**Hand-over after the visit: moored water-quality buoy**

The customer is a young company that sells water data to reservoir operators. It needs an unmanned, solar-powered buoy that measures water quality and reports by mobile network. The first units go to paying users next season and 30 a year follow, so the design may still change and large spending on tools is unwelcome. It is a mid-priced product.

**Instruments, already chosen, all 12 V**
- Nutrient analyser and reagent canister, each 160 mm across, together 0.8 m long and 16.5 kg.
- Multi-parameter sonde, 76 mm across, and UV probe, 50 mm across, about 3 kg each.
- All must sample 0.4 to 0.7 m below the surface.
- Two more, lighter units of the analyser's size may follow. Instruments with whatever holds them may reach 60 kg.

**Power**
- The mean load is 5 W. It must run ten days without sun.

**Site**
- Fresh water, waves, full sun, lightning. The mooring is 14 mm chain and pulls up to 6.4 kN.
- Boats must see the buoy by day, at night and on radar. The light must be at least 1.8 m above the water.
- People will grab it: allow 350 N sideways at the height of the light.

**Handling**
- It must stand unaided on a quay, fit a trailer 2.4 m wide and pass a hall door 4.2 m high.
- The quay crane lifts 750 kg, including the buoy's own length of chain.
- One technician services the instruments from a boat, with no hand lift above 30 kg. If he leans 80 kg on the rim, the deck edge must stay dry.
- Batteries must be changeable afloat; a tackle is acceptable.

The designer's answer:

## What the brief turns into

- **Energy:** 5 W × 240 h = 1,200 Wh. Two 12 V, 100 Ah lead-acid batteries hold 2,400 Wh, so ten dark days take half.
- **Lift:** 642 kg is 6.3 kN. If two of three eyes carry it, each takes 3.1 kN.
- **Mooring:** 6.4 kN at the bottom of the buoy.
- **Light:** 350 N at 1.75 m above the deck frame is 613 N m.
- **Lean:** 80 kg at the rim, on the side where the instruments already pull the buoy down.

## A disc wide enough to lean on

| Choice | Taken | Alternative | Why the alternative loses |
|---|---|---|---|
| Hull | 2.0 m disc | 1.6 m disc | Waterplane stiffness falls to 0.8⁴ = 0.41; the rim goes under |
| Float | moulded skin, foam-filled | welded aluminium | Long watertight seams round every passage; a hole floods it |
| Instruments | lift-out cages in tubes through the hull | fixed under the keel | Every service needs a crane |
| Batteries | one central well | boxes in the deck | 60 kg would sit high, behind more seals |
| Panels | flush on the deck | on the mast | About 1 m² more windage up high |

Up to the foot of the rim, 780 mm above the feet, the buoy displaces about 540 litres. Above that it takes 28 kg per cm. At 642 kg it floats near 815 mm, with 295 mm of freeboard.

The waterplane's second moment is about 0.69 m⁴. Less the effect of the weights' height, that gives roughly 600 kg m per radian. With 80 kg at 1.0 m and 60 kg of instruments at 0.75 m, the heel is 125/600 = 0.21 rad. The rim dips 0.21 m and sinks another 0.04 m, as the 642 kg include only 36 kg of instruments. On the raised side the sloping bottom comes out of the water, which costs stiffness and brings the total to roughly 0.29 m. A 1.6 m disc has about 190 kg m per radian. With its instruments at 0.55 m it heels 0.51 rad and dips 0.41 m, which is too much.

## One steel line from crane to chain

Lifting eyes, well, four M16 studs and keel form one metal path. The float only pushes between the keel's seat and the deck frame, so the mooring never pulls on plastic. Polyethylene grows and shrinks with the seasons, so the float sits on a sponge ring and on 2 mm shims laid to its measured height.

A straight pull puts 1.6 kN on each stud. At the pin, the mooring eye sees 6,400 N / (50 × 19 mm) = 7 MPa. Pulled across, its root sees 6,400 N × 55 mm / 9,070 mm³ = 39 MPa. Two 35 kg steel discs under the well keep the weight low.

The four legs stand 450 mm from the axis, each under an ear of the keel's seat and joined to its shell by a web. On the quay, a grab at the light pushes with 350 N × 2.87 m = 1,005 N m. With 60 kg of instruments and the chain on the ground, the buoy weighs about 6.2 kN. The feet's edge lies 0.45 m × cos 45° + 0.024 m = 0.34 m from the axis, and the instruments draw the weight 0.07 m toward it. That leaves 6.2 kN × 0.27 m = 1,670 N m, a factor of 1.7 where 1.5 is usual. Legs set against the shell would leave 0.17 m and a factor of 1.1, and the buoy could fall on someone. With all the weight on one foot, its web sees 24 MPa.

## A well sized by its battery

The battery is 330 × 175 mm, 374 mm across its corners, which sets the 400 mm bore. Two trays and the electronics rack stand on one another, screw heads in cups. They ride down an air pipe on the wall, which also keeps them from turning.

Lead-acid batteries give off hydrogen, so the well breathes. By IEC 62485-2 the float-charge airflow is 0.05 × 6 cells × 1 mA/Ah × 200 Ah / 1,000 = 0.06 m³/h, which asks for 28 × 0.06 = 1.7 cm². Each of the two breathers has a 25 mm bore, 4.9 cm². One feeds the pipe to the floor; the other lets gas out at the lid. For boost charging the standard reckons with 8 mA/Ah, which asks for 13 cm². The breathers miss that, so the regulator is a type that can be held at float voltage, with boost charging locked out; the batteries then fill more slowly. The concentration is still to be measured.

The price is damp air. Boards must be coated, and regulator, logger and modem are potted or sealed.

## Instruments that come up by hand

Three pairs of perforated tubes pass through the float. One pair is in use; four tubes are spare under blank covers. A 237 mm bore takes the 160 mm analyser inside a cage of three discs and eight rods.

The analyser's cage weighs about 23 kg with its instruments. One bar presses both cages onto their tube floors. To reach them, the technician turns a button, tips the hood back, slackens one screw with a key and swings the bar aside. Two 4 N m hinges hold the hood, which with its hinge leaves needs 1.35 kg × 9.81 × 0.18 m = 2.4 N m.

Each wiper motor is rated at 0.1 N m. Turning the blade's lips over at reversal is estimated at 0.07 N m, still to be tested.

## A tripod for light, radar and antennas

The mast's feet stand 822 mm from the axis. The side load lifts one foot with 613 / 1.232 m = 500 N, which bends its frame arm with 309 N m at the well. The 9.5 mm plate alone would reach 204 MPa, about the yield of 316. A 55 mm rib underneath brings it to 36 MPa.

The aluminium feet sit on insulating bushes. One braid bridges them for lightning, which runs through frame, well and studs to the bare zinc underside of the keel. The leg with the braid carries no antenna lead.

## Pieces and processes at 30 a year

Moulds are kept to shapes that sheet metal cannot give. Everything else is cut from stock, so changes cost little.

| Pieces | Material | Process | What it asks of the shape |
|---|---|---|---|
| Float, deck | HDPE, 8 and 6 mm | rotational moulding | draft, large radii, room for scatter |
| Hood | ASA | thermoforming | sloping sides, even wall |
| Well, frame, ribs, guard tubes | stainless 316 | laser, rolling, welding | few plate gauges |
| Hatch flange | stainless 316 | laser, then faced and grooved after welding | a short neck that fits the mill |
| Keel, legs, ballast | S235, galvanised | laser, rolling, sawing, welding | openings for zinc and water |
| Mast | 6061-T6 | sawing, laser, rolling, welding | a vent in the closed ring |
| Shelves | 5052-H32 | laser, bending | open notches for leads |
| Tray posts | 6061-T6 | sawn bar | drilled from the ends |
| Cage discs, blank covers | HDPE | routing | flat outlines |
| Two circuit boards | FR4 | etched and assembled | coating over the finished board |

Bought parts include batteries, panels, regulator, logger, modem, instruments, lantern, reflectors, breathers, connectors, chain, shackles and swivel.

## Current and cables

Six 25 W panels face six ways, so each has its own blocking diodes. Together they give at most 150 W / 12 V = 12.5 A, within the 15 A regulator. Each battery has a 20 A fuse on its post; the shared isolator is rated at 40 A.

Panel leads run inside the hollow deck to keyed connectors in the well's neck. Instrument leads lie coiled on the cages as slack and plug in beside the hood. Antenna leads run down two mast legs to couplers in the feet.

## Building and servicing it

1. Weld well, keel, tube pairs and mast; machine the hatch flange on its neck before the neck joins the well.
2. With the well upside down, lower on float, shims, ballast and keel, then tighten four nuts.
3. Turn it over. Fit connectors, tubes, under-deck leads, deck, panels and mast.
4. Lower trays and rack, plug in and close the lid. Fit the instruments, then the chain.

For a battery change, the rack comes out first. Each tray then rises on its lanyard, from a tackle on the mast.

## Check against the brief

| Target | Verdict |
|---|---|
| Trailer 2.4 m, door 4.2 m | Met: 2.14 m over the lashed swivel, 3.82 m high on its feet; on a trailer bed higher than 0.38 m the lightning rod must be unscrewed, which leaves 3.08 m |
| Crane 750 kg | 642 kg estimated, 666 kg with 60 kg of instruments; weigh the first unit. The eyes stand inside the mast's ring, so the slings need a spreader, not yet chosen |
| Sampling 0.4 to 0.7 m | Met: about 0.51 to 0.63 m at the estimated mass, with the buoy's list |
| Ten days at 5 W | Half the nominal charge if the batteries start full; whether float voltage alone fills them between dark spells is to be tested |
| Mooring 6.4 kN | Met in the eye: 7 MPa straight, 39 MPa across, against 235 MPa; the keel floor's bending and weld fatigue must be worked out; pull across the eye to be tested |
| 350 N at the light | Met by hand calculation: 36 MPa in the arm, against 205; 55 MPa in the guard ring, against about 105 beside its welds |
| Light 1.8 m up | Met: about 2.1 m |
| Seen by day, at night and on radar | Yellow hull, flashing lantern and three reflectors; ranges to be tested. The reflectors are slim and lean 23°: work out their echo, and fit a larger upright one if it is weak |
| Hand lift 30 kg | Met: about 23 kg |
| 60 kg of instruments, two more units | Partly met: four spare tubes and seven spare cable holes; keys, keeper, hood and board outputs must be added, which waits for the new units' plugs and currents and isn't in the model |
| Dry edge under 80 kg | Not shown: about 0.29 of 0.295 m estimated, almost no margin and none for waves; add a counterweight in the spare tubes or a higher rim; to be tested |
| Stands unaided | Met by hand calculation on level ground: a factor of 1.7 against a grab at the light, with 60 kg of instruments. Toward them it tips at about 19°, so lash it on the trailer |
| Batteries changed afloat | Lanyards and a tackle point on the mast; to be tested. A tray weighs about 33 kg, so a means of swinging it out to the boat must be added |
| Lightning | One metal path from rod to water; to be tested, once braid and earth plate are sized for fresh water |
| Waves, full sun | Not shown: rolling is to be calculated, and a UV-stabilised HDPE specified |
| Mid price | Not costed; the parts list must be priced before release |

Still open: the buoy lists 2 to 3° toward its instruments, which the counterweight would also correct. The lightning braid joins aluminium to stainless, so its ends need jointing paste and paint. Dew will form in the well, so its open plugs and terminals need protection too.

design.py (build123d, millimetres) builds the pieces and their assembly, and ends with product, the parts list, where each made piece names the folder of its shop programs. Its other words: bodies: what moves as one, the first standing still; joins: how the copies of a body hold; joints: a tree, each at 0 in the pose drawn; stops: copies that meet at the end of a range; cables: drawn only; order: each copy with the way it comes from, and how far; show: about six seconds of the product at work; yearly: how many are made in a year; spec: the ratings, loads, sizes and flows of such a product; drives: what moves each axis; tools: tool points with their payload. Part 1 of 4:

FILE: design.py
"""Solar water-quality buoy: a 2 m disc float with a battery well, six guard tubes and a tripod mast."""

from functools import cache
from math import acos, asin, atan2, cos, degrees, hypot, radians, sin, sqrt, tan

from build123d import *


def sind(angle):
    return sin(radians(angle))


def cosd(angle):
    return cos(radians(angle))


def tand(angle):
    return tan(radians(angle))


def turned(x, y, angle):
    return x * cosd(angle) - y * sind(angle), x * sind(angle) + y * cosd(angle)


UP = (Align.CENTER, Align.CENTER, Align.MIN)
DOWN = (Align.CENTER, Align.CENTER, Align.MAX)
FLIP = Rot(180, 0, 0)

# Stock gauges and bars
SKIN, SHEET, SHELL, THIN_PLATE, LIGHT_PLATE, PLATE, THICK_PLATE, SLAB = 1.52, 3.04, 3.42, 4.76, 6.35, 7.94, 9.53, 19.05
SMALL_BAR = 15.875
BEND_R, PLATE_BEND_R = 4, 6  # inside, of SHEET and THIN_PLATE
WELD_GAP = 0.2
CLEAR = {3: 3.2, 4: 4.5, 5: 5.5, 6: 6.6, 8: 9, 16: 18}
LOOSE = {5: 7, 6: 9}  # holes for screws into the mouldings, which shrink and swell
WASHER = {5: (5.3, 10, 1), 8: (8.4, 16, 1.6), 12: (13, 24, 2.5)}  # ISO 7089: bore, outside, thickness
LOCK_WASHER = (17, 30.7, 3.2)  # a wedge-locking pair, M16

# The three lobes of the deck carry the panels and the mast; the bays between them hold the guard tubes
LOBES = (-90, 30, 150)
BAYS = (-30, 90, 210)

# Float
HULL_R, SEAT_Z, RIM_Z, TOP_Z = 1000, 390, 780, 1110
CONE_R, CONE_TOP_R = 355, 935
PARTING_Z = 860  # of the mould
FLOAT_WALL, FLOAT_EDGE, RIM_EDGE, FOAM_SHRINK, FOAM_CORNER = 8, 20, 25, 2, 13.5
FLOAT_DRAFT, CORE_DRAFT = 1, 2  # where it shrinks away from the mould, and where it shrinks onto it
BORE_R, SLEEVE_R = 210, 126  # room for the moulding's 1 % of scatter
MOUTH_H, MOUTH_DRAFT, MOUTH_EDGE = 100, 4, 35  # the bore's flared top leads the well in
SLEEVE_NOSE = 90  # the two sleeves of a pair open into each other, as no powder would fill a web between them
CHANNEL_W, CHANNEL_H, CHANNEL_DRAFT, CHANNEL_END = 46, 62, 3, 810  # one in its top for the rib under each arm of the frame
FLOAT_NUT_D, FLOAT_NUT_HEAD, FLOAT_NUT_THREAD, FLOAT_NUT_HOLE, FLOAT_NUT_L = 9, 11, 10, 24, 25.5  # M6 rivet nuts in its top, countersunk and closed
PIP_R, SEAT_PIP_AT, SEAT_PIP_H = 3.5, 281, 5
FILL_HOLES, FILL_D = [turned(640, side * 250, lobe) for lobe in LOBES for side in (-1, 1)], 25  # the foam goes in by each in turn, and the air leaves by the rest

# Keel
KEEL_Z, KEEL_R, SEAT_R = 170, 290, 345
SEAT_GAP, SEAT_RING_W, SEAT_RING_T = 8, 50, 12  # sponge under the float lets it swell and shrink with the seasons
SHIM_T, SHIMS, SHIM_SPOKE, SHIM_PLAY = 2, 4, 30, 0.3  # none to eight are laid, to suit the float's measured height
WEDGE_Z, WEDGE_H, WEDGE_PRESS, WEDGE_GAP = 20, 100, 2, 30  # rubber driven into the float's bore centres the well's lower end; rain drains by its gap
KEEL_SEAT_Z = SEAT_Z - SHIMS * SHIM_T - SEAT_GAP - PLATE
KEEL_SHELL_H = KEEL_SEAT_Z - KEEL_Z
LEG_D, LEG_WALL = 47.625, 4
LEG_ANGLES = (30, 120, 210, 300)
LEG_AT, LEG_EAR_W, LEG_WEB_H, LEG_WEB_TIP_H = 450, 60, 190, 100  # far enough out that a grab at the light doesn't topple it on the quay
LEG_H = KEEL_SEAT_Z - THIN_PLATE
LEG_PLACES, LEG_VENT_D = [turned(LEG_AT, 0, angle) for angle in LEG_ANGLES], 12  # open at both ends, so that the zinc runs through
BALLAST_R, BALLAST_DISCS, HOOK_AT, HOOK_D = 275, 2, 240, 30
KEEL_STUD, KEEL_STUD_IN = 105, 20
ANODES, ANODE_D, ANODE_H, ANODE_SEAT = [turned(170, 0, angle) for angle in LEG_ANGLES[1::2]], 110, 20, 8
MOORING_Z, MOORING_ANGLE, MOORING_W, MOORING_R, MOORING_HOLE = 115, 226, 150, 38, 26

# Well, all but its top
WELL_BORE_R = 200
WELL_R = WELL_BORE_R + SHELL
WELL_Z = KEEL_Z + THICK_PLATE + BALLAST_DISCS * SLAB
HATCH_Z, HATCH_R = 1500, 240
FLANGE_T, NECK_Z = 14.5, 1290  # the flange is faced and grooved on the well's short neck, after all that is welded to it
WELL_H, WELL_NECK_H = NECK_Z - WELL_Z, HATCH_Z - FLANGE_T - NECK_Z
HATCH_BOLT, HATCH_BOLTS = 8, [turned(225, 0, 15 + 30 * k + 4 * (k == 2)) for k in range(12)]  # one is off its pitch: the lid fits one way only
GRIP_R, GRIP_W = 275, 70  # the lid is lifted by three ears
SEAL_R, SEAL_CORD, GROOVE_W, GROOVE_DEPTH = 209, 6, 8, 4.6  # O-ring 412 x 6
VENT_AT = (-60, -120)
# The well breathes: air sinks through a pipe to its floor, and leaves with the batteries' hydrogen at the lid.
BREATHER_D, BREATHER_BORE, BREATHER_STEM, BREATHER_H = 32, 25, 25, 44  # M32 x 1.5
PIPE_D, PIPE_WALL, PIPE_ANGLE, PIPE_PLAY = 38.1, 1.5, 68, 1  # the pipe is also the rail that clocks trays and rack; its angle is from theirs
PIPE_AT, PIPE_Z = WELL_BORE_R - PIPE_D / 2, WELL_Z + THICK_PLATE + 45
PIPE_L = HATCH_Z - 2 - PIPE_Z
LANYARD_EYE_L, LANYARD_EYE_H, LANYARD_EYE_Z, LANYARD_HOLE = 28, 30, 1460, 14
BOSS_D, BOSS_H, BOSS_THREAD, BOSS_HOLE = 38.1, 48, 24, 32
CUP_D, CUP_DEPTH, CUP_LEAD = 14.5, 10, 5  # takes the head of an M8 cap screw
COLLAR_R, LEDGE_R, EAR_ANGLE = 300, 225, 24
HAND_COVER_R, HAND_COVER_ANGLE = 212, 42  # between the collar's ears a hand reaches the glands
HAND_COVER_SCREWS = [turned(272, 0, side * (HAND_COVER_ANGLE - 3)) for side in (-1, 1)]
EYE_AT, EYE_R, EYE_D, EYE_TOP_Z, EYE_LEG = 265, 55, 19.05, 1575, 54
GLAND_PLATE_W, GLAND_PLATE_H, GLAND_PLATE_Z, WINDOW_GAP = 80, 116, 1386, 0.1
GLAND_PLATE_AT = sqrt(WELL_BORE_R**2 - (GLAND_PLATE_W / 2 + WINDOW_GAP) ** 2)
WINDOW_ANGLE = degrees(asin((GLAND_PLATE_W / 2 + WINDOW_GAP) / WELL_BORE_R))
GLAND_HOLES = [(side * 18, row * 35) for side, row in ((-1, 1), (1, 1), (-1, 0), (1, 0), (1, -1), (-1, -1))]
GLAND_D, GLAND_PITCH = 16, 1.5  # M16 x 1.5
CONNECTOR_OUT, CONNECTOR_IN, ARRESTER_IN = 36, 9, 26  # from the plate's outer face
FRAME_R, ARM_W, PAD_INSIDE, PAD_OUTSIDE, PAD_W = 280, 100, 35, 90, 140
ANCHOR_AT, ANCHOR_SIDE, ANCHOR_SLOT = 48, 30, 16  # two screws keep float and arm together
GUSSET_L, GUSSET_H = 85, 140
RIB_H, RIB_TIP_H, RIB_TAPER = 55, 20, 300  # under each arm: it takes the mast's pull to the well

# Deck
DECK_Z, CROWN_Z = TOP_Z + THICK_PLATE, 1470
DECK_H = CROWN_Z - DECK_Z
CROWN_R, TOE_R, SLOPE, FACET, STRIP = 375, 912, 31, 21, 168
NICHE_R, NICHE_W, NICHE_MOUTH = 715, 130, 232
DECK_BORE_R, DECK_WALL, DECK_DRAFT = 303, 6, 2
DECK_CORNER, DECK_RIDGE, DECK_EDGE = 28, 60, 14
DECK_FOOT_AT, DECK_FOOT_R, DECK_FOOT_FLARE, DRAIN_AT, DRAIN_D = 820, 25, 20, 740, 10  # under each facet
DECK_NUT_D, DECK_NUT_HEAD, DECK_NUT_THREAD, DECK_NUT_L = 7, 9, 8, 14  # M5 rivet nuts, countersunk
FACETS = [lobe + side * FACET for lobe in LOBES for side in (-1, 1)]
CLIP_W, CLIP_L, CLIP_H, CLIP_PLAY = 60, 60, 60, 10  # its slots let it follow the moulding 10 each way
CLIP_BOLTS = [(37, side * 18) for side in (-1, 1)]
CLIP_SCREWS = [(side * 16, 45) for side in (-1, 1)]
LEAD_HOLE_D, LEAD_HOLE_Z = 25, 1290  # a panel's plug passes, on a draw wire

# Solar panels
PANEL_L, PANEL_W, PANEL_T, PANEL_AT = 592, 282, 3, 647
CELL_L, CELL_W, CELL_ROWS, CELL_COLUMNS, CELL_CORNER = 96, 84, 6, 3, 10
PANEL_SCREWS = [(x, y) for x in (-255, 255) for y in (-133, 133)]
JUNCTION_AT, JUNCTION_D, JUNCTION_H, JUNCTION_HOLE = -100, 22, 14, 25

# Guard tubes, in pairs
TUBE_AT, TUBE_SIDE, TUBE_R, TUBE_Z = 746, 148, 120, 205
TUBE_PLATE_R, TUBE_SCREW_AT, TUBE_TOP_Z = 172, 161, TOP_Z + SHELL
TUBE_H = TUBE_TOP_Z - TUBE_Z
PORT_D, PORT_COLUMNS, PORT_ROWS, PORT_PITCH, PORT_FIRST = 20, 12, 8, 60, 40
PORTS = [((column + 0.5) * 360 / PORT_COLUMNS, PORT_FIRST + (row + column % 2 / 2) * PORT_PITCH) for column in range(PORT_COLUMNS) for row in range(PORT_ROWS)]
TUBE_PLATE_SCREWS = [(TUBE_SCREW_AT * cosd(angle), side * (TUBE_SIDE + TUBE_SCREW_AT * sind(angle))) for side in (-1, 1) for angle in (30, 90, 150)]
COVER_T = 10
TUBE_KEY_D, TUBE_KEY_ANGLE, TUBE_KEY_L = 7.938, 210, 855  # in the two tubes with carriers, between two columns of ports
TUBE_KEY_AT = TUBE_R - SKIN - TUBE_KEY_D / 2
RIM_GUARD_T, RIM_GUARD_W, RIM_GUARD_ANGLE, LEAD_EXITS = 1.5, 20, 20, (135, 225)  # rubber on the rim where the leads leave
JUNCTION_BLOCK_AT, BLOCK_SCREWS, BLOCK_PORTS, BLOCK_PORT_Z, BLOCK_REACH = -235, [(0, -46), (0, 46)], (-22, 0, 22), 9, (-27, 53)

# Hood over the instruments
HOOD_GAP, HOOD_T, HOOD_SHEET = 8, 5.7, 6
HOOD_R, HOOD_FOOT_R, HOOD_TOP_R, HOOD_H, HOOD_BEND = 147, 122, 36, 41, 16
HOOD_Z = TUBE_TOP_Z + HOOD_GAP
HINGE_AT, HINGE_SIDE, HINGE_W, HINGE_LEAF, HINGE_KNUCKLE, HOOD_OPEN = 180, 90, 80, 5, 12, 90  # open, it stands inside the rim
HINGE_Z = HOOD_Z - HINGE_LEAF
HINGE_HOLES, HOOD_SCREW_AT, HINGE_SCREW_AT = (-25, 25), 136, 208
HOOD_SCREWS = [(HOOD_SCREW_AT, side * HINGE_SIDE + y) for side in (-1, 1) for y in HINGE_HOLES]
HINGE_SCREWS = [(HINGE_SCREW_AT, side * HINGE_SIDE + y) for side in (-1, 1) for y in HINGE_HOLES]
LATCH_AT, LATCH_POST_D, LATCH_POST_H, LATCH_REACH, LATCH_TAIL, LATCH_W = (-160, -80), 12.7, 14, 28, 25, 16
SHOULDER_D, SHOULDER_L, SHOULDER_THREAD = 8, 4, 9  # DIN 923 M6

# Instrument carriers
DISC_R, DISC_T, BUSH_D = 116, 15, 12
ROD_AT, LONG_ROD, SHORT_ROD, TOP_ROD, ROD_THREAD, ROD_HOLE = 98, 500, 290, 190, 24, 30
TOMMY_D, TOMMY_AT = 6, 45  # a cross hole by which a rod is held or turned
ROD_ANGLES = (66, 114, 246, 294)  # the instruments pass between the rods, along x
CARRIER_RODS = [turned(ROD_AT, 0, angle) for angle in ROD_ANGLES]
WAY_AT, WAY_D, LEAD_WAY_ANGLE, FLUSH_AT, FLUSH_D = 96, 26, 150, 72, 50
CARRIER_Z = TUBE_Z + SHEET + 8 + WASHER[8][2]  # it stands on its screw heads
DISC_LEVELS = (0, DISC_T + LONG_ROD, 2 * DISC_T + LONG_ROD + SHORT_ROD)
CARRIER_H = DISC_LEVELS[2] + DISC_T
HANDLE_W, HANDLE_H, HANDLE_SPAN, HANDLE_REACH = 25, 63, 120, 108
HANDLE_PAD_D, HANDLE_PAD_H = 20, 15  # the keeper squeezes it by 3, with about 200 N
KEEPER_L, KEEPER_W, KEEPER_POST_D, KEEPER_POST_H = 320, 40, 22.225, 14
STRAP_W, STRAP_T, STRAP_R, TOGGLE = 16, 0.8, 77, (8, 44, 20)
ANALYSER_STRAP_Z, CANISTER_STRAP_Z, PROBE_STRAP_Z = 250, 130, 290
ANALYSER_SEAT, SONDE_SEAT, UV_SEAT, END_PLAY = 110, 56, 36, 0.8
KEY_AT, UV_KEY_AT, KEY_D, KEY_SLOT = (-69, 0), -29, 10, 10.5
SONDE_AT, UV_AT = (-40, 0), (50, 0)
SONDE_R, GUARD_BORE, GUARD_H, SONDE_BOARD_Z = 38, 70, 200, 280
MOTOR_R, MOTOR_L, SHAFT_D, SHAFT_FLAT, SHAFT_END = 11, 115, 6, 2.2, 12
UV_R, UV_WINDOW_Z, UV_WINDOW_H, UV_WIPER_AT, UV_SWEEP = 25, 90, 20, 40, 100
HUB_R, HUB_H, SET_SCREW_L, SET_SCREW_Z, BLADE_T, BLADE_PRESS = 8.5, 15, 6, -7, 2, 0.3
FORK_H, BLADE_LIP, WINDOW_LEAD = 10, 0.8, 1  # a lip presses with 0.4 N: 0.02 N m to wipe, 0.07 to turn over
SONDE_BLADE, UV_BLADE = (13, 32), (22, 52)  # from, to
LEAD_D, TIE_Z, TIE_W = 6, DISC_LEVELS[1] + DISC_T + 165, 4.8
TIE_SIDE = (SMALL_BAR + LEAD_D) / 2 + 0.2
CARRIER_TRAVEL = 1200

# Mast
MAST_D, MAST_WALL, LEAN = 41.275, 3, 23.3
KNEE_R, KNEE_Z, RING_Z = 170, 2687, 2870
POST_D, POST_H, POST_SIDE, POST_THREAD, POST_HOLE = 31.75, 43, 45, 24, 31
ISOLATOR_D, ISOLATOR_T, ISOLATOR_HOLE = 28, 2, 15  # bushes keep the aluminium feet off the stainless posts and bolts
FOOT_Z = DECK_Z + POST_H + ISOLATOR_T
FOOT_L, FOOT_W = 64, 140
EARTH_W, EARTH_T, EARTH_TOP_AT, EARTH_DROP_AT, EARTH_LOW_AT = 25, 3, 44, 59, 76  # a braid bridges the foot under the lightning rod
COUPLER_D, COUPLER_LOW, COUPLER_HIGH = 15, -16, 26  # a TNC pair in the foot's grommet
MAST_RISE = KNEE_Z - FOOT_Z - THICK_PLATE
MAST_L = MAST_RISE / cosd(LEAN)
FOOT_AT = KNEE_R + MAST_RISE * tand(LEAN)
PLATFORM_R, PLATFORM_HOLE_R, MAST_WAY_D, LANTERN_WAY_D = 198, 100, 35, 24
TOP_PLATE_Z = RING_Z - LIGHT_PLATE / 2
MAST_TOP_Z = TOP_PLATE_Z + LIGHT_PLATE
NECK_H, NECK_HOLE_D, NECK_HOLE_Z = TOP_PLATE_Z - KNEE_Z - LIGHT_PLATE, 18, 125  # a TNC plug passes the hole
RING_R, RING_D, RING_WALL, SPOKE_W = 290, 25.4, 2, 70
RING_VENT, RING_VENT_D = 90, 4  # lets the air out while its seam is welded
REFLECTOR_AT, REFLECTOR_D, REFLECTOR_L, REFLECTOR_FROM, BRACKET_W = 50, 42, 366, 1080, 34
REFLECTOR_CAP, REFLECTOR_GAP, REFLECTOR_WASHER = 20, 2.5, (6.4, 18, 3)  # it sits between rubber washers
SOCKET_AT, SOCKET_D, SOCKET_H = turned(235, 0, LOBES[1]), 22.225, 205
LIGHTNING_ROD_L, LIGHTNING_TIP_L = 400, 345
LANTERN_SCREWS = [turned(36, 0, angle) for angle in BAYS]
LANTERN_BASE_H = 30
GNSS_AT, WHIP_AT = turned(152, 0, 205), turned(150, 0, 245)
ANTENNA_D, ANTENNA_THREAD, ANTENNA_STEM = 16, 16, 28

# Two battery trays and the electronics rack stand on one another, screw heads in cups. They ride up the air pipe singly, past the unplugged leads
# in their notches; a tray comes up by its lanyard, on a tackle hung from the mast's platform
RACK_ANGLE, SHELF_R, SHELF_FLAT = LOBES[1], 197, 175  # the flats pass the leads at the gland plates
RACK_RODS = [(x, y) for x in (-115, 115) for y in (-115, 115)]
KEEL_STUDS = [turned(x, y, RACK_ANGLE) for x, y in RACK_RODS]  # their bosses carry the lower tray
TRAY_POST_D, TRAY_POST_H = 28.575, 250
SHELVES = [WELL_Z + THICK_PLATE + BOSS_H + k * (SHEET + TRAY_POST_H) for k in range(3)]
SHELVES += [SHELVES[2] + LIGHT_PLATE + LONG_ROD]
SHELF_TOPS = [z + thickness for z, thickness in zip(SHELVES, (SHEET, SHEET, LIGHT_PLATE, LIGHT_PLATE))]
SHELF_WAY_AT, SHELF_WAY_D = 163, 40
BREATHERS = [turned(PIPE_AT, 0, RACK_ANGLE + PIPE_ANGLE), turned(0, -SHELF_WAY_AT, RACK_ANGLE)]  # over the pipe, and over a notch, where drips miss the boards
BATTERY_L, BATTERY_W, BATTERY_H, BATTERY_POST_H = 330, 175, 212, 8
PLUS_POST, MINUS_POST = (125, 50), (-125, 50)
LIP_W, LIP_H, LIP_AT = 130, 24, BATTERY_L / 2 + BEND_R
CLAMP_W, CLAMP_ROD_AT, CLAMP_ROD_L, CLAMP_ROD_Z = 36, 93, 240, -12
CLAMP_RODS = [(0, -CLAMP_ROD_AT), (0, CLAMP_ROD_AT)]
LEAK_AT = (-33, -115)
BUFFER_H = 20  # the lid squeezes it by 4
REGULATOR_AT, LOGGER_AT, MODEM_AT = (0, 55), (0, -50), (0, 85)
BIG_UNIT_SCREWS = [(x, y) for x in (-80, 80) for y in (-35, 35)]
MODEM_SCREWS = [(-62, 0), (62, 0)]
UNIT_EAR = 2
SWITCHES_AT, BATTERY_SOCKET_AT = [(132, 45), (-132, 45)], (132, -45)
SMALL_UNIT_SCREWS, SWITCH_H, BATTERY_SOCKET_H, BATTERY_PLUG_H = [(0, -32), (0, 32)], 44, 24, 16
BATTERY_PLUGS = [(-14, -12), (14, -12)]

# Circuit boards
BOARD_T, SPACER_H, PLUG_H, PLUG_PITCH = 1.6, 10, 22, 5.08
BOARD_Z = SHELF_TOPS[3] + SPACER_H
MAIN_BOARD_AT, MAIN_BOARD_L, MAIN_BOARD_W = (0, -82), 170, 100
SOLAR_BOARD_AT, SOLAR_BOARD_L, SOLAR_BOARD_W = (0, 5), 150, 60
MAIN_BOARD_HOLES = [(x, y) for x in (-79, 0, 79) for y in (-44, 44)]
SOLAR_BOARD_HOLES = [(x, y) for x in (-69, 69) for y in (-24, 24)] + [(-1, -10), (-1, 24)]
MAIN_PLUGS = {"modem": (-38, -38, 2), "UV probe": (-16, -38, 4), "sonde": (22, -38, 4), "analyser": (56, -38, 4), "leak": (-56, 38, 2), "logger": (-24, 38, 4), "supply": (56, 38, 2)}
SOLAR_PLUGS = {**{f"panel {k + 1}": (-50 + 20 * k, -18, 2) for k in range(6)}, "out": (50, 18, 2)}

# Mooring: 14 mm open-link chain, 22 mm shackles
CHAIN_D, CHAIN_PITCH, CHAIN_W = 14, 56, 24
END_LINK_PITCH, END_LINK_W = 96, 36  # a shackle's eye passes through
SHACKLE_D, SHACKLE_JAW, SHACKLE_REACH, SHACKLE_EYE, SHACKLE_PIN = 22, 36, 96, 53, 24
MOORING_TILT = 24
SWIVEL_L, SWIVEL_TILT, SWIVEL_FROM = 180, 20, (105, -1068, 1005)  # lashed to the rim for the launch
CHAFE_W, CHAFE_H, CHAFE_T, CHAFE_EYE = 130, 205, 12, 188
CHAFE_ANGLE, CHAFE_Z = -82, 848
CHAIN_LIE = (CHAIN_D + (CHAIN_W + CHAIN_D) * sind(45)) / 2 + 0.5
CHAIN_WAY = [(-200, -207, CHAIN_LIE), (-564, -480, CHAIN_LIE), (-835, -660, CHAIN_LIE), (-1080, -660, CHAIN_LIE), (-1040, -860, CHAIN_LIE), (-820, -1120, CHAIN_LIE), (-560, -1180, CHAIN_LIE), (-290, -1080, CHAIN_LIE),
             (-175, -1045, 190), (-95, -1034, 480), (-72, -1034, 850), (16, -1034, 850), (0, -1040, 400), (-35, -1110, CHAIN_LIE), (-270, -1255, CHAIN_LIE), (-600, -1385, CHAIN_LIE), (-830, -1590, CHAIN_LIE), (-1010, -1850, CHAIN_LIE),
             (-690, -1985, CHAIN_LIE), (-360, -2110, CHAIN_LIE), (-210, -2090, CHAIN_LIE), (-140, -1725, CHAIN_LIE), (-70, -1330, CHAIN_LIE), (100, -1090, CHAIN_LIE), (SWIVEL_FROM[0], SWIVEL_FROM[1], 400)]

# Places that pieces share
BAY_PLACES = [Rot(0, 0, bay) * Pos(TUBE_AT, 0, 0) for bay in BAYS]
HOOD_BAY = BAY_PLACES[0]
JUNCTION_BLOCK = HOOD_BAY * Pos(JUNCTION_BLOCK_AT, 0, 0)
DECK_PANELS = [Rot(0, 0, facet) * Pos(PANEL_AT, 0, DECK_H - (PANEL_AT - CROWN_R) * tand(SLOPE)) * Rot(0, SLOPE, 0) for facet in FACETS]
DECK_CLIP_SCREWS = [Rot(0, 0, lobe) * Pos(NICHE_R, y, 0) * Rot(0, -DECK_DRAFT, 0) * Pos(0, 0, z) * Rot(0, 90, 0) for lobe in LOBES for y, z in CLIP_SCREWS]
DECK_LEAD_HOLES = [Rot(0, 0, facet) * Pos(DECK_BORE_R, 0, LEAD_HOLE_Z - DECK_Z) * Rot(0, -90, 0) for facet in FACETS]
DECK_RIVET_NUTS = [panel * Pos(x, y, 0) for panel in DECK_PANELS for x, y in PANEL_SCREWS] + DECK_CLIP_SCREWS
ANCHORS = [turned(FOOT_AT + ANCHOR_AT, side * ANCHOR_SIDE, lobe) for lobe in LOBES for side in (-1, 1)]
FLOAT_RIVET_NUTS = [Pos(0, 0, TOP_Z - SEAT_Z) * place for place in [bay * Pos(x, y) for bay in BAY_PLACES for x, y in TUBE_PLATE_SCREWS] + [HOOD_BAY * Pos(x, y) for x, y in HINGE_SCREWS] + [Pos(x, y) for x, y in ANCHORS]
                    + [JUNCTION_BLOCK * Pos(x, y) for x, y in BLOCK_SCREWS]]


def flat(sketch, thickness):
    """A plate: its outline, from z = 0 up."""
    with BuildPart() as part:
        extrude(sketch, amount=thickness)
    return part.part


def spun(*points):
    """A round body: its outline as (radius, height), closed along the axis."""
    with BuildPart() as part:
        with BuildSketch(Plane.XZ):
            Polygon((0, points[0][1]), *points, (0, points[-1][1]), align=None)
        revolve(axis=Axis.Z)
    return part.part


def holes(places, diameter):
    """Round holes as a sketch of their own, for the caller to cut out."""
    with BuildSketch() as sketch:
        with Locations(*places):
            Circle(diameter / 2)
    return sketch.sketch


def tube(radius, wall, height):
    with BuildPart() as part:
        Cylinder(radius, height, align=UP)
        Cylinder(radius - wall, height, align=UP, mode=Mode.SUBTRACT)
    return part.part


def sector(inner, outer, angle):
    """A piece of a ring, that angle to each side of the x axis."""
    with BuildSketch() as sketch:
        Circle(outer)
        Circle(inner, mode=Mode.SUBTRACT)
        Polygon((0, 0), turned(2 * outer, 0, -angle), turned(2 * outer, 0, angle), align=None, mode=Mode.INTERSECT)
    return sketch.sketch


def notch(at, width, angle):
    """A round end about that place, open to the outside in the direction of the angle."""
    with BuildSketch() as sketch:
        with Locations(Pos(*at) * Rot(0, 0, angle) * Pos(SHELF_R / 2, 0)):
            SlotCenterToCenter(SHELF_R, width)
    return sketch.sketch


# ---------------------------------------------------------------- float and deck


WAIST, FLOAT_H, CHINE = PARTING_Z - SEAT_Z, TOP_Z - SEAT_Z, RIM_Z - SEAT_Z
MOUTH_R = BORE_R + (FLOAT_H - MOUTH_H - WAIST) * tand(CORE_DRAFT)
FLOAT_SECTION = [(BORE_R + WAIST * tand(CORE_DRAFT), 0), (CONE_R, 0), (CONE_TOP_R, CHINE - 4), (HULL_R - (WAIST - CHINE) * tand(FLOAT_DRAFT), CHINE), (HULL_R, WAIST),
                 (HULL_R - (FLOAT_H - WAIST) * tand(FLOAT_DRAFT), FLOAT_H), (MOUTH_R + MOUTH_H * tand(MOUTH_DRAFT), FLOAT_H), (MOUTH_R, FLOAT_H - MOUTH_H), (BORE_R, WAIST)]


def sleeve(inset):
    """The passage for a pair of guard tubes, drafted both ways from the parting."""
    nose = Vector(sqrt((SLEEVE_R + SLEEVE_NOSE) ** 2 - TUBE_SIDE**2), 0)
    x, y, _ = nose + (Vector(0, TUBE_SIDE) - nose).normalized() * (SLEEVE_NOSE - inset)
    with BuildPart() as part:
        with BuildSketch(Plane.XY.offset(WAIST)):
            with BuildLine():
                for side in (-1, 1):
                    ThreePointArc((-x, side * y), (0, side * (TUBE_SIDE + SLEEVE_R + inset)), (x, side * y))
                    ThreePointArc((side * x, -y), (side * (nose.X - SLEEVE_NOSE + inset), 0), (side * x, y))
            make_face()
        extrude(amount=WAIST, both=True, taper=-CORE_DRAFT)
    return part.part


def channel(inset):
    """The room for an arm's rib, from the bore to under the mast's foot."""
    with BuildPart() as part:
        with BuildSketch(Plane.XY.offset(FLOAT_H - CHANNEL_H - inset)):
            with Locations(((BORE_R / 2 + CHANNEL_END) / 2, 0)):
                SlotCenterToCenter(CHANNEL_END - BORE_R / 2, CHANNEL_W + 2 * inset * tand(45 - CHANNEL_DRAFT / 2))
        extrude(amount=2 * CHANNEL_H, taper=-CHANNEL_DRAFT)
        fillet(part.faces().sort_by(Axis.Z)[0].edges(), FLOAT_EDGE + inset)
    return part.part


def pip(height):
    return spun((PIP_R, -1), (PIP_R, 0), (PIP_R - 1.5, height))


@cache
def float_body(inset=0):
    """The float's outside, or with an inset the room in its wall. z = 0 is its seat."""
    with BuildPart() as part:
        with BuildSketch(Plane.XZ) as section:
            Polygon(*FLOAT_SECTION, align=None)
            fillet([v for v in section.vertices() if v.X > CONE_TOP_R - 1 and abs(v.Y - WAIST) > 1], RIM_EDGE)
            fillet([v for v in section.vertices() if v.Y < 1], FLOAT_EDGE)
            fillet(section.vertices().sort_by_distance((BORE_R, FLOAT_H))[0], MOUTH_EDGE)
            if inset:
                offset(amount=-inset, kind=Kind.INTERSECTION)
        revolve(axis=Axis.Z)
        with Locations(*BAY_PLACES):
            add(sleeve(inset), mode=Mode.SUBTRACT)
        fillet(part.edges(Select.NEW), FLOAT_EDGE - inset)
        with PolarLocations(0, 3, LOBES[0]):
            add(channel(inset), mode=Mode.SUBTRACT)
        fillet(part.edges(Select.NEW), RIM_EDGE - inset)
        if not inset:
            with Locations(Pos(SEAT_PIP_AT, 0, 0) * FLIP):
                add(pip(SEAT_PIP_H))
    return part.part


def make_float():
    with BuildPart() as part:
        add(float_body())
        add(float_body(FLOAT_WALL), mode=Mode.SUBTRACT)
        with Locations(*FLOAT_RIVET_NUTS):
            CounterSinkHole(FLOAT_NUT_D / 2, FLOAT_NUT_HEAD / 2, 2 * FLOAT_WALL, 90)
        with Locations(*[(x, y, FLOAT_H) for x, y in FILL_HOLES]):
            Cylinder(FILL_D / 2, 2 * FLOAT_WALL, align=DOWN, mode=Mode.SUBTRACT)
    return part.part


def make_foam_core():
    """It is poured in six lifts, with the float back in its mould and the rivet nuts' holes still open as vents. It is drawn a little clear of the wall, with chamfers for corners."""
    inset = FLOAT_WALL + FOAM_SHRINK
    with BuildPart() as part:
        with BuildSketch(Plane.XZ) as section:
            Polygon(*FLOAT_SECTION, align=None)
            offset(amount=-inset, kind=Kind.INTERSECTION)
            chamfer([v for v in section.vertices() if (v.Y < inset + 1 or v.X > CONE_TOP_R + 20) and abs(v.Y - WAIST) > 1], RIM_EDGE - inset)
            chamfer(section.vertices().sort_by_distance((BORE_R, FLOAT_H))[0], MOUTH_EDGE - inset)
        revolve(axis=Axis.Z)
        with Locations(*BAY_PLACES):
            add(sleeve(inset), mode=Mode.SUBTRACT)
        chamfer(part.edges(Select.NEW), FOAM_CORNER)
        with PolarLocations(0, 3, LOBES[0]):
            add(channel(RIM_EDGE - FOAM_SHRINK), mode=Mode.SUBTRACT)
        with Locations(*FLOAT_RIVET_NUTS):
            Cylinder(FLOAT_NUT_D / 2 + FOAM_SHRINK, FLOAT_NUT_L + FOAM_SHRINK, align=DOWN, mode=Mode.SUBTRACT)
    return part.part


def make_fill_plug():
    return spun((FILL_D / 2, -FLOAT_WALL + 1), (FILL_D / 2, 0), (FILL_D, 0), (FILL_D, 3))


def rivet_nut(diameter, head, wall, length):
    """Its outside as it is set, bulging behind the wall."""
    body, grip = diameter / 2, wall + 0.3
    return spun((body, -length), (body, -grip - 1.5), (body + 1.5, -grip - 1.5), (body + 1.5, -grip), (body, -grip), (body, body - head / 2), (head / 2, 0))


def make_float_nut():
    with BuildPart() as part:
        add(rivet_nut(FLOAT_NUT_D, FLOAT_NUT_HEAD, FLOAT_WALL, FLOAT_NUT_L))
        add(spun((3, -FLOAT_NUT_HOLE), (3, -FLOAT_NUT_THREAD), (3.3, -FLOAT_NUT_THREAD), (3.3, 0)), mode=Mode.SUBTRACT)
    return part.part


def make_seat_ring():
    return tube(SEAT_R, SEAT_RING_W, SEAT_RING_T)


def make_seat_shim():
    """Three spokes centre it on the well."""
    with BuildPart() as part:
        with BuildSketch():
            Circle(SEAT_R)
            Circle(SEAT_R - SEAT_RING_W, mode=Mode.SUBTRACT)
            with PolarLocations(WELL_R + SHIM_PLAY, 3, LOBES[0]):
                Rectangle(SEAT_R - SEAT_RING_W / 2 - WELL_R, SHIM_SPOKE, align=(Align.MIN, Align.CENTER))
        extrude(amount=SHIM_T)
    return part.part


def make_wedge_strip():
    """As it lies round the well, drawn into the float's bore by what it is squeezed."""
    thick, thin = (BORE_R + (WAIST - z) * tand(CORE_DRAFT) + WEDGE_PRESS for z in (WEDGE_Z, WEDGE_Z + WEDGE_H))
    with BuildPart() as part:
        with BuildSketch(Plane.XZ):
            Polygon((WELL_R, 0), (thick, 0), (thin, WEDGE_H), (WELL_R, WEDGE_H), align=None)
        revolve(axis=Axis.Z)
        Box(2 * WELL_R, WEDGE_GAP, WEDGE_H, align=(Align.MIN, Align.CENTER, Align.MIN), mode=Mode.SUBTRACT)
    return part.part


def deck_foot(inset):
    radius = DECK_FOOT_R - inset * tand(degrees(atan2(THICK_PLATE, DECK_FOOT_FLARE)) / 2)
    return spun((radius, inset - THICK_PLATE), (radius + DECK_FOOT_FLARE, inset), (radius + DECK_FOOT_FLARE, inset + 1))


@cache
def deck_body(inset=0):
    """The deck's outside, or with an inset the room in its wall. z = 0 is its underside."""
    half = [(NICHE_R, NICHE_W / 2), turned(TOE_R, -NICHE_MOUTH, FACET), turned(TOE_R, STRIP, FACET), turned(CROWN_R + 10, STRIP, FACET)]
    lobe = [(x, -y) for x, y in half[::-1]] + half
    with BuildPart() as roof:
        with Locations((0, 0, -20)):
            Cylinder(1.4 * HULL_R, DECK_H - inset + 20, align=UP)
        for facet in FACETS:
            split(bisect_by=Plane((*turned(CROWN_R, 0, facet), DECK_H), z_dir=(*turned(sind(SLOPE), 0, facet), cosd(SLOPE))).offset(-inset), keep=Keep.BOTTOM)
        fillet([e for e in roof.edges() if e.bounding_box().max.Z > DECK_H - 10], DECK_RIDGE - inset)
    with BuildPart() as part:
        with BuildSketch(Plane.XY.offset(inset)) as plan:
            Polygon(*[turned(x, y, angle) for angle in LOBES for x, y in lobe], align=None)
            fillet(plan.vertices(), DECK_CORNER)
            if inset:
                offset(amount=-inset * (1 + tand(DECK_DRAFT)))
        extrude(amount=DECK_H + 10, taper=DECK_DRAFT)
        add(roof.part, mode=Mode.INTERSECT)
        fillet(part.edges(Select.NEW), DECK_EDGE - inset)
        add(spun((DECK_BORE_R + inset, -1), (DECK_BORE_R + inset + DECK_H * tand(FLOAT_DRAFT), DECK_H + 1)), mode=Mode.SUBTRACT)
        fillet(part.edges(Select.NEW) + part.faces().sort_by(Axis.Z)[0].outer_wire().edges(), DECK_EDGE - inset)
        with Locations(*[turned(DECK_FOOT_AT, 0, facet) for facet in FACETS]):
            add(deck_foot(inset))
    return part.part


def make_deck():
    with BuildPart() as part:
        add(deck_body())
        add(deck_body(DECK_WALL), mode=Mode.SUBTRACT)
        with Locations(*DECK_RIVET_NUTS):
            CounterSinkHole(DECK_NUT_D / 2, DECK_NUT_HEAD / 2, 2 * DECK_WALL, 90)
        for places, diameter in deck_holes():
            with Locations(*places):
                Cylinder(diameter / 2, 4 * DECK_WALL, mode=Mode.SUBTRACT)
    return part.part


def deck_holes():
    """The plain holes for junction boxes, leads and drains: their places, z pointing out of the wall, and their size."""
    return [([panel * Pos(JUNCTION_AT, 0, 0) for panel in DECK_PANELS], JUNCTION_HOLE), (DECK_LEAD_HOLES, LEAD_HOLE_D), ([Pos(*turned(DRAIN_AT, 0, facet)) * FLIP for facet in FACETS], DRAIN_D)]


def make_deck_nut():
    with BuildPart() as part:
        add(rivet_nut(DECK_NUT_D, DECK_NUT_HEAD, DECK_WALL, DECK_NUT_L))
        add(spun((2.5, -DECK_NUT_L), (2.5, -DECK_NUT_THREAD), (2.8, -DECK_NUT_THREAD), (2.8, 0)), mode=Mode.SUBTRACT)
    return part.part


def clip_slots():
    with BuildSketch() as sketch:
        with Locations(*CLIP_BOLTS):
            SlotCenterToCenter(2 * CLIP_PLAY, CLEAR[6])
    return sketch.sketch


def make_deck_clip():
    """The origin is where the niche's wall meets the frame."""
    with BuildPart() as part:
        with BuildSketch(Plane.XZ) as section:
            top, heel = turned(0, CLIP_H, DECK_DRAFT), (THIN_PLATE * tand(45 - DECK_DRAFT / 2), THIN_PLATE)
            Polygon((0, 0), (CLIP_L, 0), (CLIP_L, THIN_PLATE), heel, turned(THIN_PLATE, CLIP_H, DECK_DRAFT), top, align=None)
            fillet(section.vertices().sort_by_distance(heel)[0], PLATE_BEND_R)
            fillet(section.vertices().sort_by_distance((0, 0))[0], PLATE_BEND_R + THIN_PLATE)
        extrude(amount=CLIP_W / 2, both=True)
        extrude(clip_slots(), amount=THIN_PLATE, mode=Mode.SUBTRACT)
        with Locations(*[Rot(0, -DECK_DRAFT, 0) * Pos(0, y, z) * Rot(0, 90, 0) for y, z in CLIP_SCREWS]):
            Cylinder(LOOSE[5] / 2, 4 * THIN_PLATE, mode=Mode.SUBTRACT)
    return part.part


def make_solar_panel():
    with BuildPart() as part:
        with BuildSketch():
            RectangleRounded(PANEL_L, PANEL_W, 6)
            add(holes(PANEL_SCREWS, LOOSE[5]), mode=Mode.SUBTRACT)
        extrude(amount=PANEL_T)
        with Locations((JUNCTION_AT, 0, 0)):  # potted junction box
            Cylinder(JUNCTION_D / 2, JUNCTION_H, align=DOWN)
    return part.part


def make_solar_cells():
    """Eighteen wafers with clipped corners, each cut in two: 36 cells in series give 18 V at 1.4 A."""
    with BuildPart() as part:
        with BuildSketch():
            Rectangle(CELL_ROWS * CELL_L, CELL_COLUMNS * CELL_W)
            with GridLocations(CELL_L, CELL_W, CELL_ROWS + 1, CELL_COLUMNS + 1):
                RegularPolygon(CELL_CORNER, 4, mode=Mode.SUBTRACT)
        extrude(amount=1)
        with Locations((0, 0, 1)):
            with GridLocations(CELL_L, 0, CELL_ROWS - 1, 1):
                Box(2, PANEL_W, 1, mode=Mode.SUBTRACT)
            with GridLocations(0, CELL_W, 1, CELL_COLUMNS - 1):
                Box(PANEL_L, 2, 1, mode=Mode.SUBTRACT)
            with GridLocations(CELL_L, 0, CELL_ROWS, 1):  # the cuts
                Box(0.6, PANEL_W, 0.2, mode=Mode.SUBTRACT)
    return part.part


# ---------------------------------------------------------------- keel


def keel_floor_outline():
    radius = KEEL_R - SHELL - WELD_GAP
    with BuildSketch() as sketch:
        Circle(radius)
        add(holes(KEEL_STUDS, CLEAR[16]), mode=Mode.SUBTRACT)
        with PolarLocations(radius, 4, 75):  # the drum floods and drains here
            Circle(12, mode=Mode.SUBTRACT)
    return sketch.sketch


def make_keel_floor():
    """Its bare zinc underside, 0.25 m2, is the earth plate."""
    with BuildPart() as part:
        extrude(keel_floor_outline(), amount=THICK_PLATE)
        extrude(holes(ANODES, 8), amount=THICK_PLATE, mode=Mode.SUBTRACT)
    return part.part


def make_anode():
    with BuildPart() as part:
        add(spun((ANODE_D / 2, 0), (ANODE_D / 2, ANODE_H / 2), (ANODE_D / 2 - ANODE_H / 2, ANODE_H)))
        add(spun((CLEAR[8] / 2, 0), (CLEAR[8] / 2, ANODE_SEAT), (10, ANODE_SEAT), (10, ANODE_H)), mode=Mode.SUBTRACT)
    return part.part


def make_keel_shell():
    return tube(KEEL_R, SHELL, KEEL_SHELL_H)


def keel_seat_outline():
    with BuildSketch() as sketch:
        Circle(SEAT_R)
        with PolarLocations((KEEL_R + LEG_AT) / 2, len(LEG_ANGLES), LEG_ANGLES[0]):  # an ear over each leg
            SlotCenterToCenter(LEG_AT - KEEL_R, LEG_EAR_W)
        Circle(KEEL_R - SHELL, mode=Mode.SUBTRACT)
        add(holes(LEG_PLACES, LEG_VENT_D), mode=Mode.SUBTRACT)
    return sketch.sketch


def make_keel_seat():
    return flat(keel_seat_outline(), PLATE)


def make_leg():
    return tube(LEG_D / 2, LEG_WALL, LEG_H)


def make_leg_web():
    """The origin is where the seat's underside meets the keel's shell; the cut corner lets the zinc run."""
    length = LEG_AT - LEG_D / 2 - KEEL_R
    with BuildPart() as part:
        with BuildSketch():
            Polygon((12, 0), (length, 0), (length, LEG_WEB_TIP_H), (0, LEG_WEB_H), (0, 12), align=None)
        extrude(amount=PLATE)
    return part.part


def sole_outline():
    with BuildSketch() as sketch:
        Circle(LEG_D / 2)
        Circle(LEG_VENT_D / 2, mode=Mode.SUBTRACT)
    return sketch.sketch


def make_sole():
    return flat(sole_outline(), THIN_PLATE)


def mooring_eye_outline():
    """The origin is the shackle's pin; the straight edge meets the keel floor."""
    with BuildSketch() as sketch:
        with BuildLine():
            bow = CenterArc((0, 0), MOORING_R, 210, 120)
            Polyline(bow @ 1, (MOORING_W / 2, KEEL_Z - MOORING_Z - 10), (MOORING_W / 2, KEEL_Z - MOORING_Z), (-MOORING_W / 2, KEEL_Z - MOORING_Z), (-MOORING_W / 2, KEEL_Z - MOORING_Z - 10), bow @ 0)
        make_face()
        Circle(MOORING_HOLE / 2, mode=Mode.SUBTRACT)
    return sketch.sketch


def make_mooring_eye():
    return flat(mooring_eye_outline(), SLAB)


def bolted_disc_outline(radius):
    with BuildSketch() as sketch:
        Circle(radius)
        add(holes(KEEL_STUDS, CLEAR[16] + 2), mode=Mode.SUBTRACT)
    return sketch.sketch


def make_ballast():
    """Two holes take the hoist's hooks."""
    with BuildPart() as part:
        extrude(bolted_disc_outline(BALLAST_R), amount=SLAB)
        extrude(holes([(-HOOK_AT, 0), (HOOK_AT, 0)], HOOK_D), amount=SLAB, mode=Mode.SUBTRACT)
    return part.part


# ---------------------------------------------------------------- well


def make_well_tube():
    return tube(WELL_R, SHELL, WELL_H)


def make_well_neck():
    with BuildPart() as part:
        add(tube(WELL_R, SHELL, WELL_NECK_H))
        for lobe in LOBES:
            with BuildSketch(Plane.XY.offset(GLAND_PLATE_Z - NECK_Z)):
                Polygon((0, 0), turned(HATCH_R, 0, lobe - WINDOW_ANGLE), turned(HATCH_R, 0, lobe + WINDOW_ANGLE), align=None)
            extrude(amount=GLAND_PLATE_H / 2 + WINDOW_GAP, both=True, mode=Mode.SUBTRACT)
    return part.part


def make_air_pipe():
    return tube(PIPE_D / 2, PIPE_WALL, PIPE_L)


def make_lanyard_eye():
    """A tray's lanyard is made fast here, with its unplugged leads; the origin is at the well's wall."""
    with BuildPart() as part:
        with BuildSketch() as sketch:
            Rectangle(LANYARD_EYE_L, LANYARD_EYE_H, align=(Align.MAX, Align.CENTER))
            fillet(sketch.vertices().group_by(Axis.X)[0], 10)
            add(holes([(-LANYARD_EYE_L / 2, 0)], LANYARD_HOLE), mode=Mode.SUBTRACT)
        extrude(amount=THIN_PLATE)
    return part.part


def make_well_floor():
    return flat(bolted_disc_outline(WELL_BORE_R - WELD_GAP), THICK_PLATE)


def cup(top):
    return spun((CUP_D / 2, top - CUP_DEPTH), (CUP_D / 2, top - CUP_LEAD), (CUP_D / 2 + CUP_LEAD, top))


def make_floor_boss():
    """A blind M16 nut for a keel stud, with a cup on top that locates the lower battery tray."""
    with BuildPart() as part:
        Cylinder(BOSS_D / 2, BOSS_H, align=UP)
        add(cup(BOSS_H), mode=Mode.SUBTRACT)
        add(spun((8, 0), (8, BOSS_THREAD), (7, BOSS_THREAD), (7, BOSS_HOLE)), mode=Mode.SUBTRACT)
    return part.part


def hatch_flange_outline():
    with BuildSketch() as sketch:
        Circle(HATCH_R)
        Circle(WELL_BORE_R, mode=Mode.SUBTRACT)
    return sketch.sketch


def make_hatch_flange():
    with BuildPart() as part:
        extrude(hatch_flange_outline(), amount=FLANGE_T)
        extrude(holes(HATCH_BOLTS, HATCH_BOLT), amount=FLANGE_T, mode=Mode.SUBTRACT)
        with Locations((0, 0, FLANGE_T - GROOVE_DEPTH)):
            add(tube(SEAL_R + GROOVE_W / 2, GROOVE_W, GROOVE_DEPTH), mode=Mode.SUBTRACT)
    return part.part


def lid_outline():
    with BuildSketch() as sketch:
        Circle(HATCH_R)
        with PolarLocations(0, 3, LOBES[0]):
            Rectangle(GRIP_R, GRIP_W, align=(Align.MIN, Align.CENTER))
        fillet([v for v in sketch.vertices() if abs(v.Y) > 1], 12)
        add(holes(HATCH_BOLTS, CLEAR[HATCH_BOLT]), mode=Mode.SUBTRACT)
    return sketch.sketch


def make_lid():
    with BuildPart() as part:
        extrude(lid_outline(), amount=PLATE)
        extrude(holes([VENT_AT], GLAND_D), amount=PLATE, mode=Mode.SUBTRACT)
        extrude(holes(BREATHERS, BREATHER_D), amount=PLATE, mode=Mode.SUBTRACT)
    return part.part


def make_breather():
    """A mushroom vent, always open to air; its float valve, which shuts under a wave, is left off."""
    with BuildPart() as part:
        add(hexagon(41, 6))
        add(spun((BREATHER_D / 2, -BREATHER_STEM), (BREATHER_D / 2, BREATHER_H - 4)))
        add(spun((BREATHER_BORE / 2, -BREATHER_STEM), (BREATHER_BORE / 2, BREATHER_H - 4)), mode=Mode.SUBTRACT)
        with Locations((0, 0, BREATHER_H - 4)):
            with PolarLocations(0, 2, 0, 180):
                Box(2 * BREATHER_D, 14, 16, align=DOWN, mode=Mode.SUBTRACT)
        with BuildSketch(Plane.XZ):
            Polygon((0, BREATHER_H - 4), (22, BREATHER_H - 4), (26, BREATHER_H - 8), (26, 18), (28, 18), (28, BREATHER_H - 7), (22, BREATHER_H - 1), (0, BREATHER_H), align=None)
        revolve(axis=Axis.Z)
    return part.part


def collar_outline():
    """An ear for each lifting eye, and between them a ledge for the hand covers."""
    with BuildSketch() as sketch:
        Circle(LEDGE_R)
        with PolarLocations(0, 3, BAYS[0]):
            add(sector(WELL_R, COLLAR_R, EAR_ANGLE))
        fillet([v for v in sketch.vertices() if abs(v.Y) > 1], 6)
        Circle(WELL_R + WELD_GAP, mode=Mode.SUBTRACT)
        add(holes([turned(EYE_AT, side * EYE_R, bay) for bay in BAYS for side in (-1, 1)], EYE_D + 2 * WELD_GAP), mode=Mode.SUBTRACT)
    return sketch.sketch


COLLAR_TAPS = [turned(x, y, lobe) for lobe in LOBES for x, y in HAND_COVER_SCREWS]


def make_collar():
    with BuildPart() as part:
        extrude(collar_outline(), amount=PLATE)
        extrude(holes(COLLAR_TAPS, 6), amount=PLATE, mode=Mode.SUBTRACT)
    return part.part


def make_hand_cover():
    with BuildPart() as part:
        with BuildSketch() as sketch:
            add(sector(HAND_COVER_R, COLLAR_R, HAND_COVER_ANGLE))
            fillet([v for v in sketch.vertices() if abs(v.Y) > 1], 6)
            add(holes(HAND_COVER_SCREWS, LOOSE[6]), mode=Mode.SUBTRACT)
        extrude(amount=THIN_PLATE)
    return part.part


def hoop(radius, diameter, leg):
    """A U of round bar in the YZ plane, its bend above the origin."""
    with BuildPart() as part:
        with BuildSketch():
            with Locations((0, radius)):
                Circle(diameter / 2)
        revolve(axis=Axis.X, revolution_arc=180)
        with Locations((0, radius, 0), (0, -radius, 0)):
            Cylinder(diameter / 2, leg, align=DOWN)
    return part.part


def make_lifting_eye():
    return hoop(EYE_R, EYE_D, EYE_LEG)


def frame_outline():
    with BuildSketch() as sketch:
        Circle(FRAME_R)
        with PolarLocations(0, 3, LOBES[0]):
            Rectangle(FOOT_AT, ARM_W, align=(Align.MIN, Align.CENTER))
        with PolarLocations(FOOT_AT - PAD_INSIDE, 3, LOBES[0]):
            Rectangle(PAD_INSIDE + PAD_OUTSIDE, PAD_W, align=(Align.MIN, Align.CENTER))
        fillet(sketch.vertices(), 8)
        Circle(WELL_R + WELD_GAP, mode=Mode.SUBTRACT)
        with PolarLocations(FOOT_AT + ANCHOR_AT, 3, LOBES[0]), GridLocations(0, 2 * ANCHOR_SIDE, 1, 2):
            SlotOverall(ANCHOR_SLOT, LOOSE[6], mode=Mode.SUBTRACT)
    return sketch.sketch


FRAME_TAPS = [turned(NICHE_R + x, y, lobe) for lobe in LOBES for x, y in CLIP_BOLTS]
EARTH_TAP = turned(FOOT_AT + EARTH_LOW_AT, 0, LOBES[1])


def make_frame():
    with BuildPart() as part:
        extrude(frame_outline(), amount=THICK_PLATE)
        extrude(holes(FRAME_TAPS, 6), amount=THICK_PLATE, mode=Mode.SUBTRACT)
        extrude(holes([EARTH_TAP], 8), amount=THICK_PLATE, mode=Mode.SUBTRACT)
    return part.part


def make_arm_rib():
    """The origin is where the frame's underside meets the well."""
    length = FOOT_AT - WELL_R
    with BuildPart() as part:
        with BuildSketch():
            Polygon((12, 0), (length, 0), (length, RIB_TIP_H), (length - RIB_TAPER, RIB_H), (0, RIB_H), (0, 12), align=None)
        extrude(amount=PLATE)
    return part.part


def gusset_outline():
    with BuildSketch() as sketch:
        Polygon((12, 0), (GUSSET_L, 0), (GUSSET_L, 15), (15, GUSSET_H), (0, GUSSET_H), (0, 12), align=None)
    return sketch.sketch


def make_gusset():
    return flat(gusset_outline(), PLATE)


def gland_plate_outline():
    with BuildSketch() as sketch:
        Rectangle(GLAND_PLATE_W, GLAND_PLATE_H)
    return sketch.sketch

def make_gland_plate():
    with BuildPart() as part:
        extrude(gland_plate_outline(), amount=THICK_PLATE)
        extrude(holes(GLAND_HOLES, GLAND_D), amount=THICK_PLATE, mode=Mode.SUBTRACT)
    return part.part


def bulkhead(inside):
    """A socket that is sealed into a gland plate, drawn with the plug that a hand screws on."""
    with BuildPart() as part:
        add(hexagon(19, 4))
        add(spun((6.5, -inside), (6.5, -8), (GLAND_D / 2, -8), (GLAND_D / 2, 0), (6, 0), (6, 7), (8, 7), (8, 19), (6.5, 19), (6.5, 29), (4, CONNECTOR_OUT)))
    return part.part


def make_panel_connector():
    return bulkhead(CONNECTOR_IN)


def make_coax_arrester():
    return bulkhead(ARRESTER_IN)


def make_mast_post():
    with BuildPart() as part:
        Cylinder(POST_D / 2, POST_H, align=UP)
        add(spun((5.1, POST_H - POST_HOLE), (5.1, POST_H - POST_THREAD), (6, POST_H - POST_THREAD), (6, POST_H)), mode=Mode.SUBTRACT)
    return part.part


# ---------------------------------------------------------------- guard tubes and hood


def make_guard_tube():
    with BuildPart() as part:
        add(tube(TUBE_R, SKIN, TUBE_H))
        with Locations(*[Rot(0, 0, angle) * Pos(TUBE_R, 0, z) * Rot(0, 90, 0) for angle, z in PORTS]):
            Cylinder(PORT_D / 2, 8 * SKIN, mode=Mode.SUBTRACT)
    return part.part


def tube_floor_outline():
    with BuildSketch() as sketch:
        Circle(TUBE_R - SKIN - WELD_GAP)
        Circle(PORT_D, mode=Mode.SUBTRACT)
        with PolarLocations(62, 8):
            Circle(15, mode=Mode.SUBTRACT)
    return sketch.sketch


def make_tube_floor():
    return flat(tube_floor_outline(), SHEET)


def make_tube_key():
    return spun((TUBE_KEY_D / 2, 0), (TUBE_KEY_D / 2, TUBE_KEY_L))


def make_rim_guard():
    """An angle of rubber over the tube's rim; the origin is on the tube's axis."""
    bore = TUBE_R - SKIN
    with BuildPart() as part:
        extrude(sector(bore - 1, bore + RIM_GUARD_W, RIM_GUARD_ANGLE), amount=RIM_GUARD_T)
        extrude(sector(bore - 1, bore, RIM_GUARD_ANGLE), amount=-8)
    return part.part


def make_junction_block():
    """The instruments' leads plug in on its +x side; it is drawn with their three keyed plugs."""
    with BuildPart() as part:
        with BuildSketch():
            RectangleRounded(30, 112, 6)
            add(holes(BLOCK_SCREWS, LOOSE[6]), mode=Mode.SUBTRACT)
        extrude(amount=HINGE_LEAF)
        Box(30, 68, 22, align=UP)
        with Locations(*[Pos(0, y, BLOCK_PORT_Z) * Rot(0, 90, 0) for y in BLOCK_PORTS]):
            add(spun((5, BLOCK_REACH[0]), (5, 0), (7.5, 0), (7.5, 30), (6.5, 30), (6.5, 45), (4.5, BLOCK_REACH[1])))
    return part.part


def make_keeper_post():
    return tube(KEEPER_POST_D / 2, KEEPER_POST_D / 2 - 4, KEEPER_POST_H)


def make_keeper():
    """Screwed down on its post, it presses both carriers onto their floors; slackened with a key, it swings clear between the tubes."""
    with BuildPart() as part:
        with BuildSketch():
            SlotOverall(KEEPER_L, KEEPER_W, rotation=90)
            Circle(CLEAR[8] / 2, mode=Mode.SUBTRACT)
        extrude(amount=THICK_PLATE)
    return part.part


def cover_outline():
    with BuildSketch() as sketch:
        SlotCenterToCenter(2 * TUBE_SIDE, 2 * TUBE_PLATE_R, rotation=90)
        add(holes(TUBE_PLATE_SCREWS, LOOSE[6]), mode=Mode.SUBTRACT)
    return sketch.sketch


def tube_plate_outline():
    with BuildSketch() as sketch:
        add(cover_outline())
        add(holes([(0, -TUBE_SIDE), (0, TUBE_SIDE)], 2 * (TUBE_R + WELD_GAP)), mode=Mode.SUBTRACT)
        Circle(CLEAR[8] / 2, mode=Mode.SUBTRACT)  # under the keeper's post: tap and screw run out here
    return sketch.sketch


def make_tube_plate():
    return flat(tube_plate_outline(), SHELL)


def make_blank_cover():
    return flat(cover_outline(), COVER_T)


def hood_body(grown=0, reach=HOOD_R):
    """What lies under the hood, on a slab 10 thick; grown by the wall, it is the hood's outside."""
    shift = grown * tand(degrees(atan2(HOOD_H, HOOD_FOOT_R - HOOD_TOP_R)) / 2)
    foot, top = (HOOD_FOOT_R + shift, grown), (HOOD_TOP_R + shift, HOOD_H + grown)
    with BuildSketch() as section:
        Polygon((0, -10), (reach, -10), (reach, grown), foot, top, (0, HOOD_H + grown), align=None)
        fillet(section.vertices().sort_by_distance(foot)[0], HOOD_BEND - grown)
        fillet(section.vertices().sort_by_distance(top)[0], 2 * HOOD_BEND + grown)
    with BuildPart() as part:
        for side in (0, 180):
            place = Rot(0, 0, side) * Pos(0, TUBE_SIDE, 0)
            revolve(place * Rot(90, 0, 0) * section.sketch, axis=Axis(place.position, (0, 0, 1)), revolution_arc=180)
            extrude(place * Rot(90, 0, 0) * section.sketch, amount=2 * TUBE_SIDE, dir=(*turned(0, -1, side), 0))
    return part.part


def make_hood():
    with BuildPart() as part:
        add(hood_body(HOOD_T))
        add(hood_body(0, HOOD_R + 5), mode=Mode.SUBTRACT)
        extrude(holes(HOOD_SCREWS, CLEAR[5]), amount=2 * HOOD_T, mode=Mode.SUBTRACT)
    return part.part


def make_hinge_leaf():
    """The moving half of a hinge; its pin lies along y through the origin."""
    with BuildPart() as part:
        Box(HINGE_AT - HOOD_SCREW_AT + 9, HINGE_W, HINGE_LEAF, align=(Align.MAX, Align.CENTER, Align.MIN))
        with Locations((0, -HINGE_W / 2, 0), (0, HINGE_W / 2, 0)):
            Box(HINGE_KNUCKLE + 4, 24.6, HINGE_KNUCKLE, mode=Mode.SUBTRACT)
        Cylinder(HINGE_KNUCKLE / 2, HINGE_W - 24.6, rotation=(90, 0, 0))
        Cylinder(2.6, HINGE_W, rotation=(90, 0, 0), mode=Mode.SUBTRACT)
        extrude(holes([(HOOD_SCREW_AT - HINGE_AT, y) for y in HINGE_HOLES], 5), amount=HINGE_LEAF, mode=Mode.SUBTRACT)
    return part.part
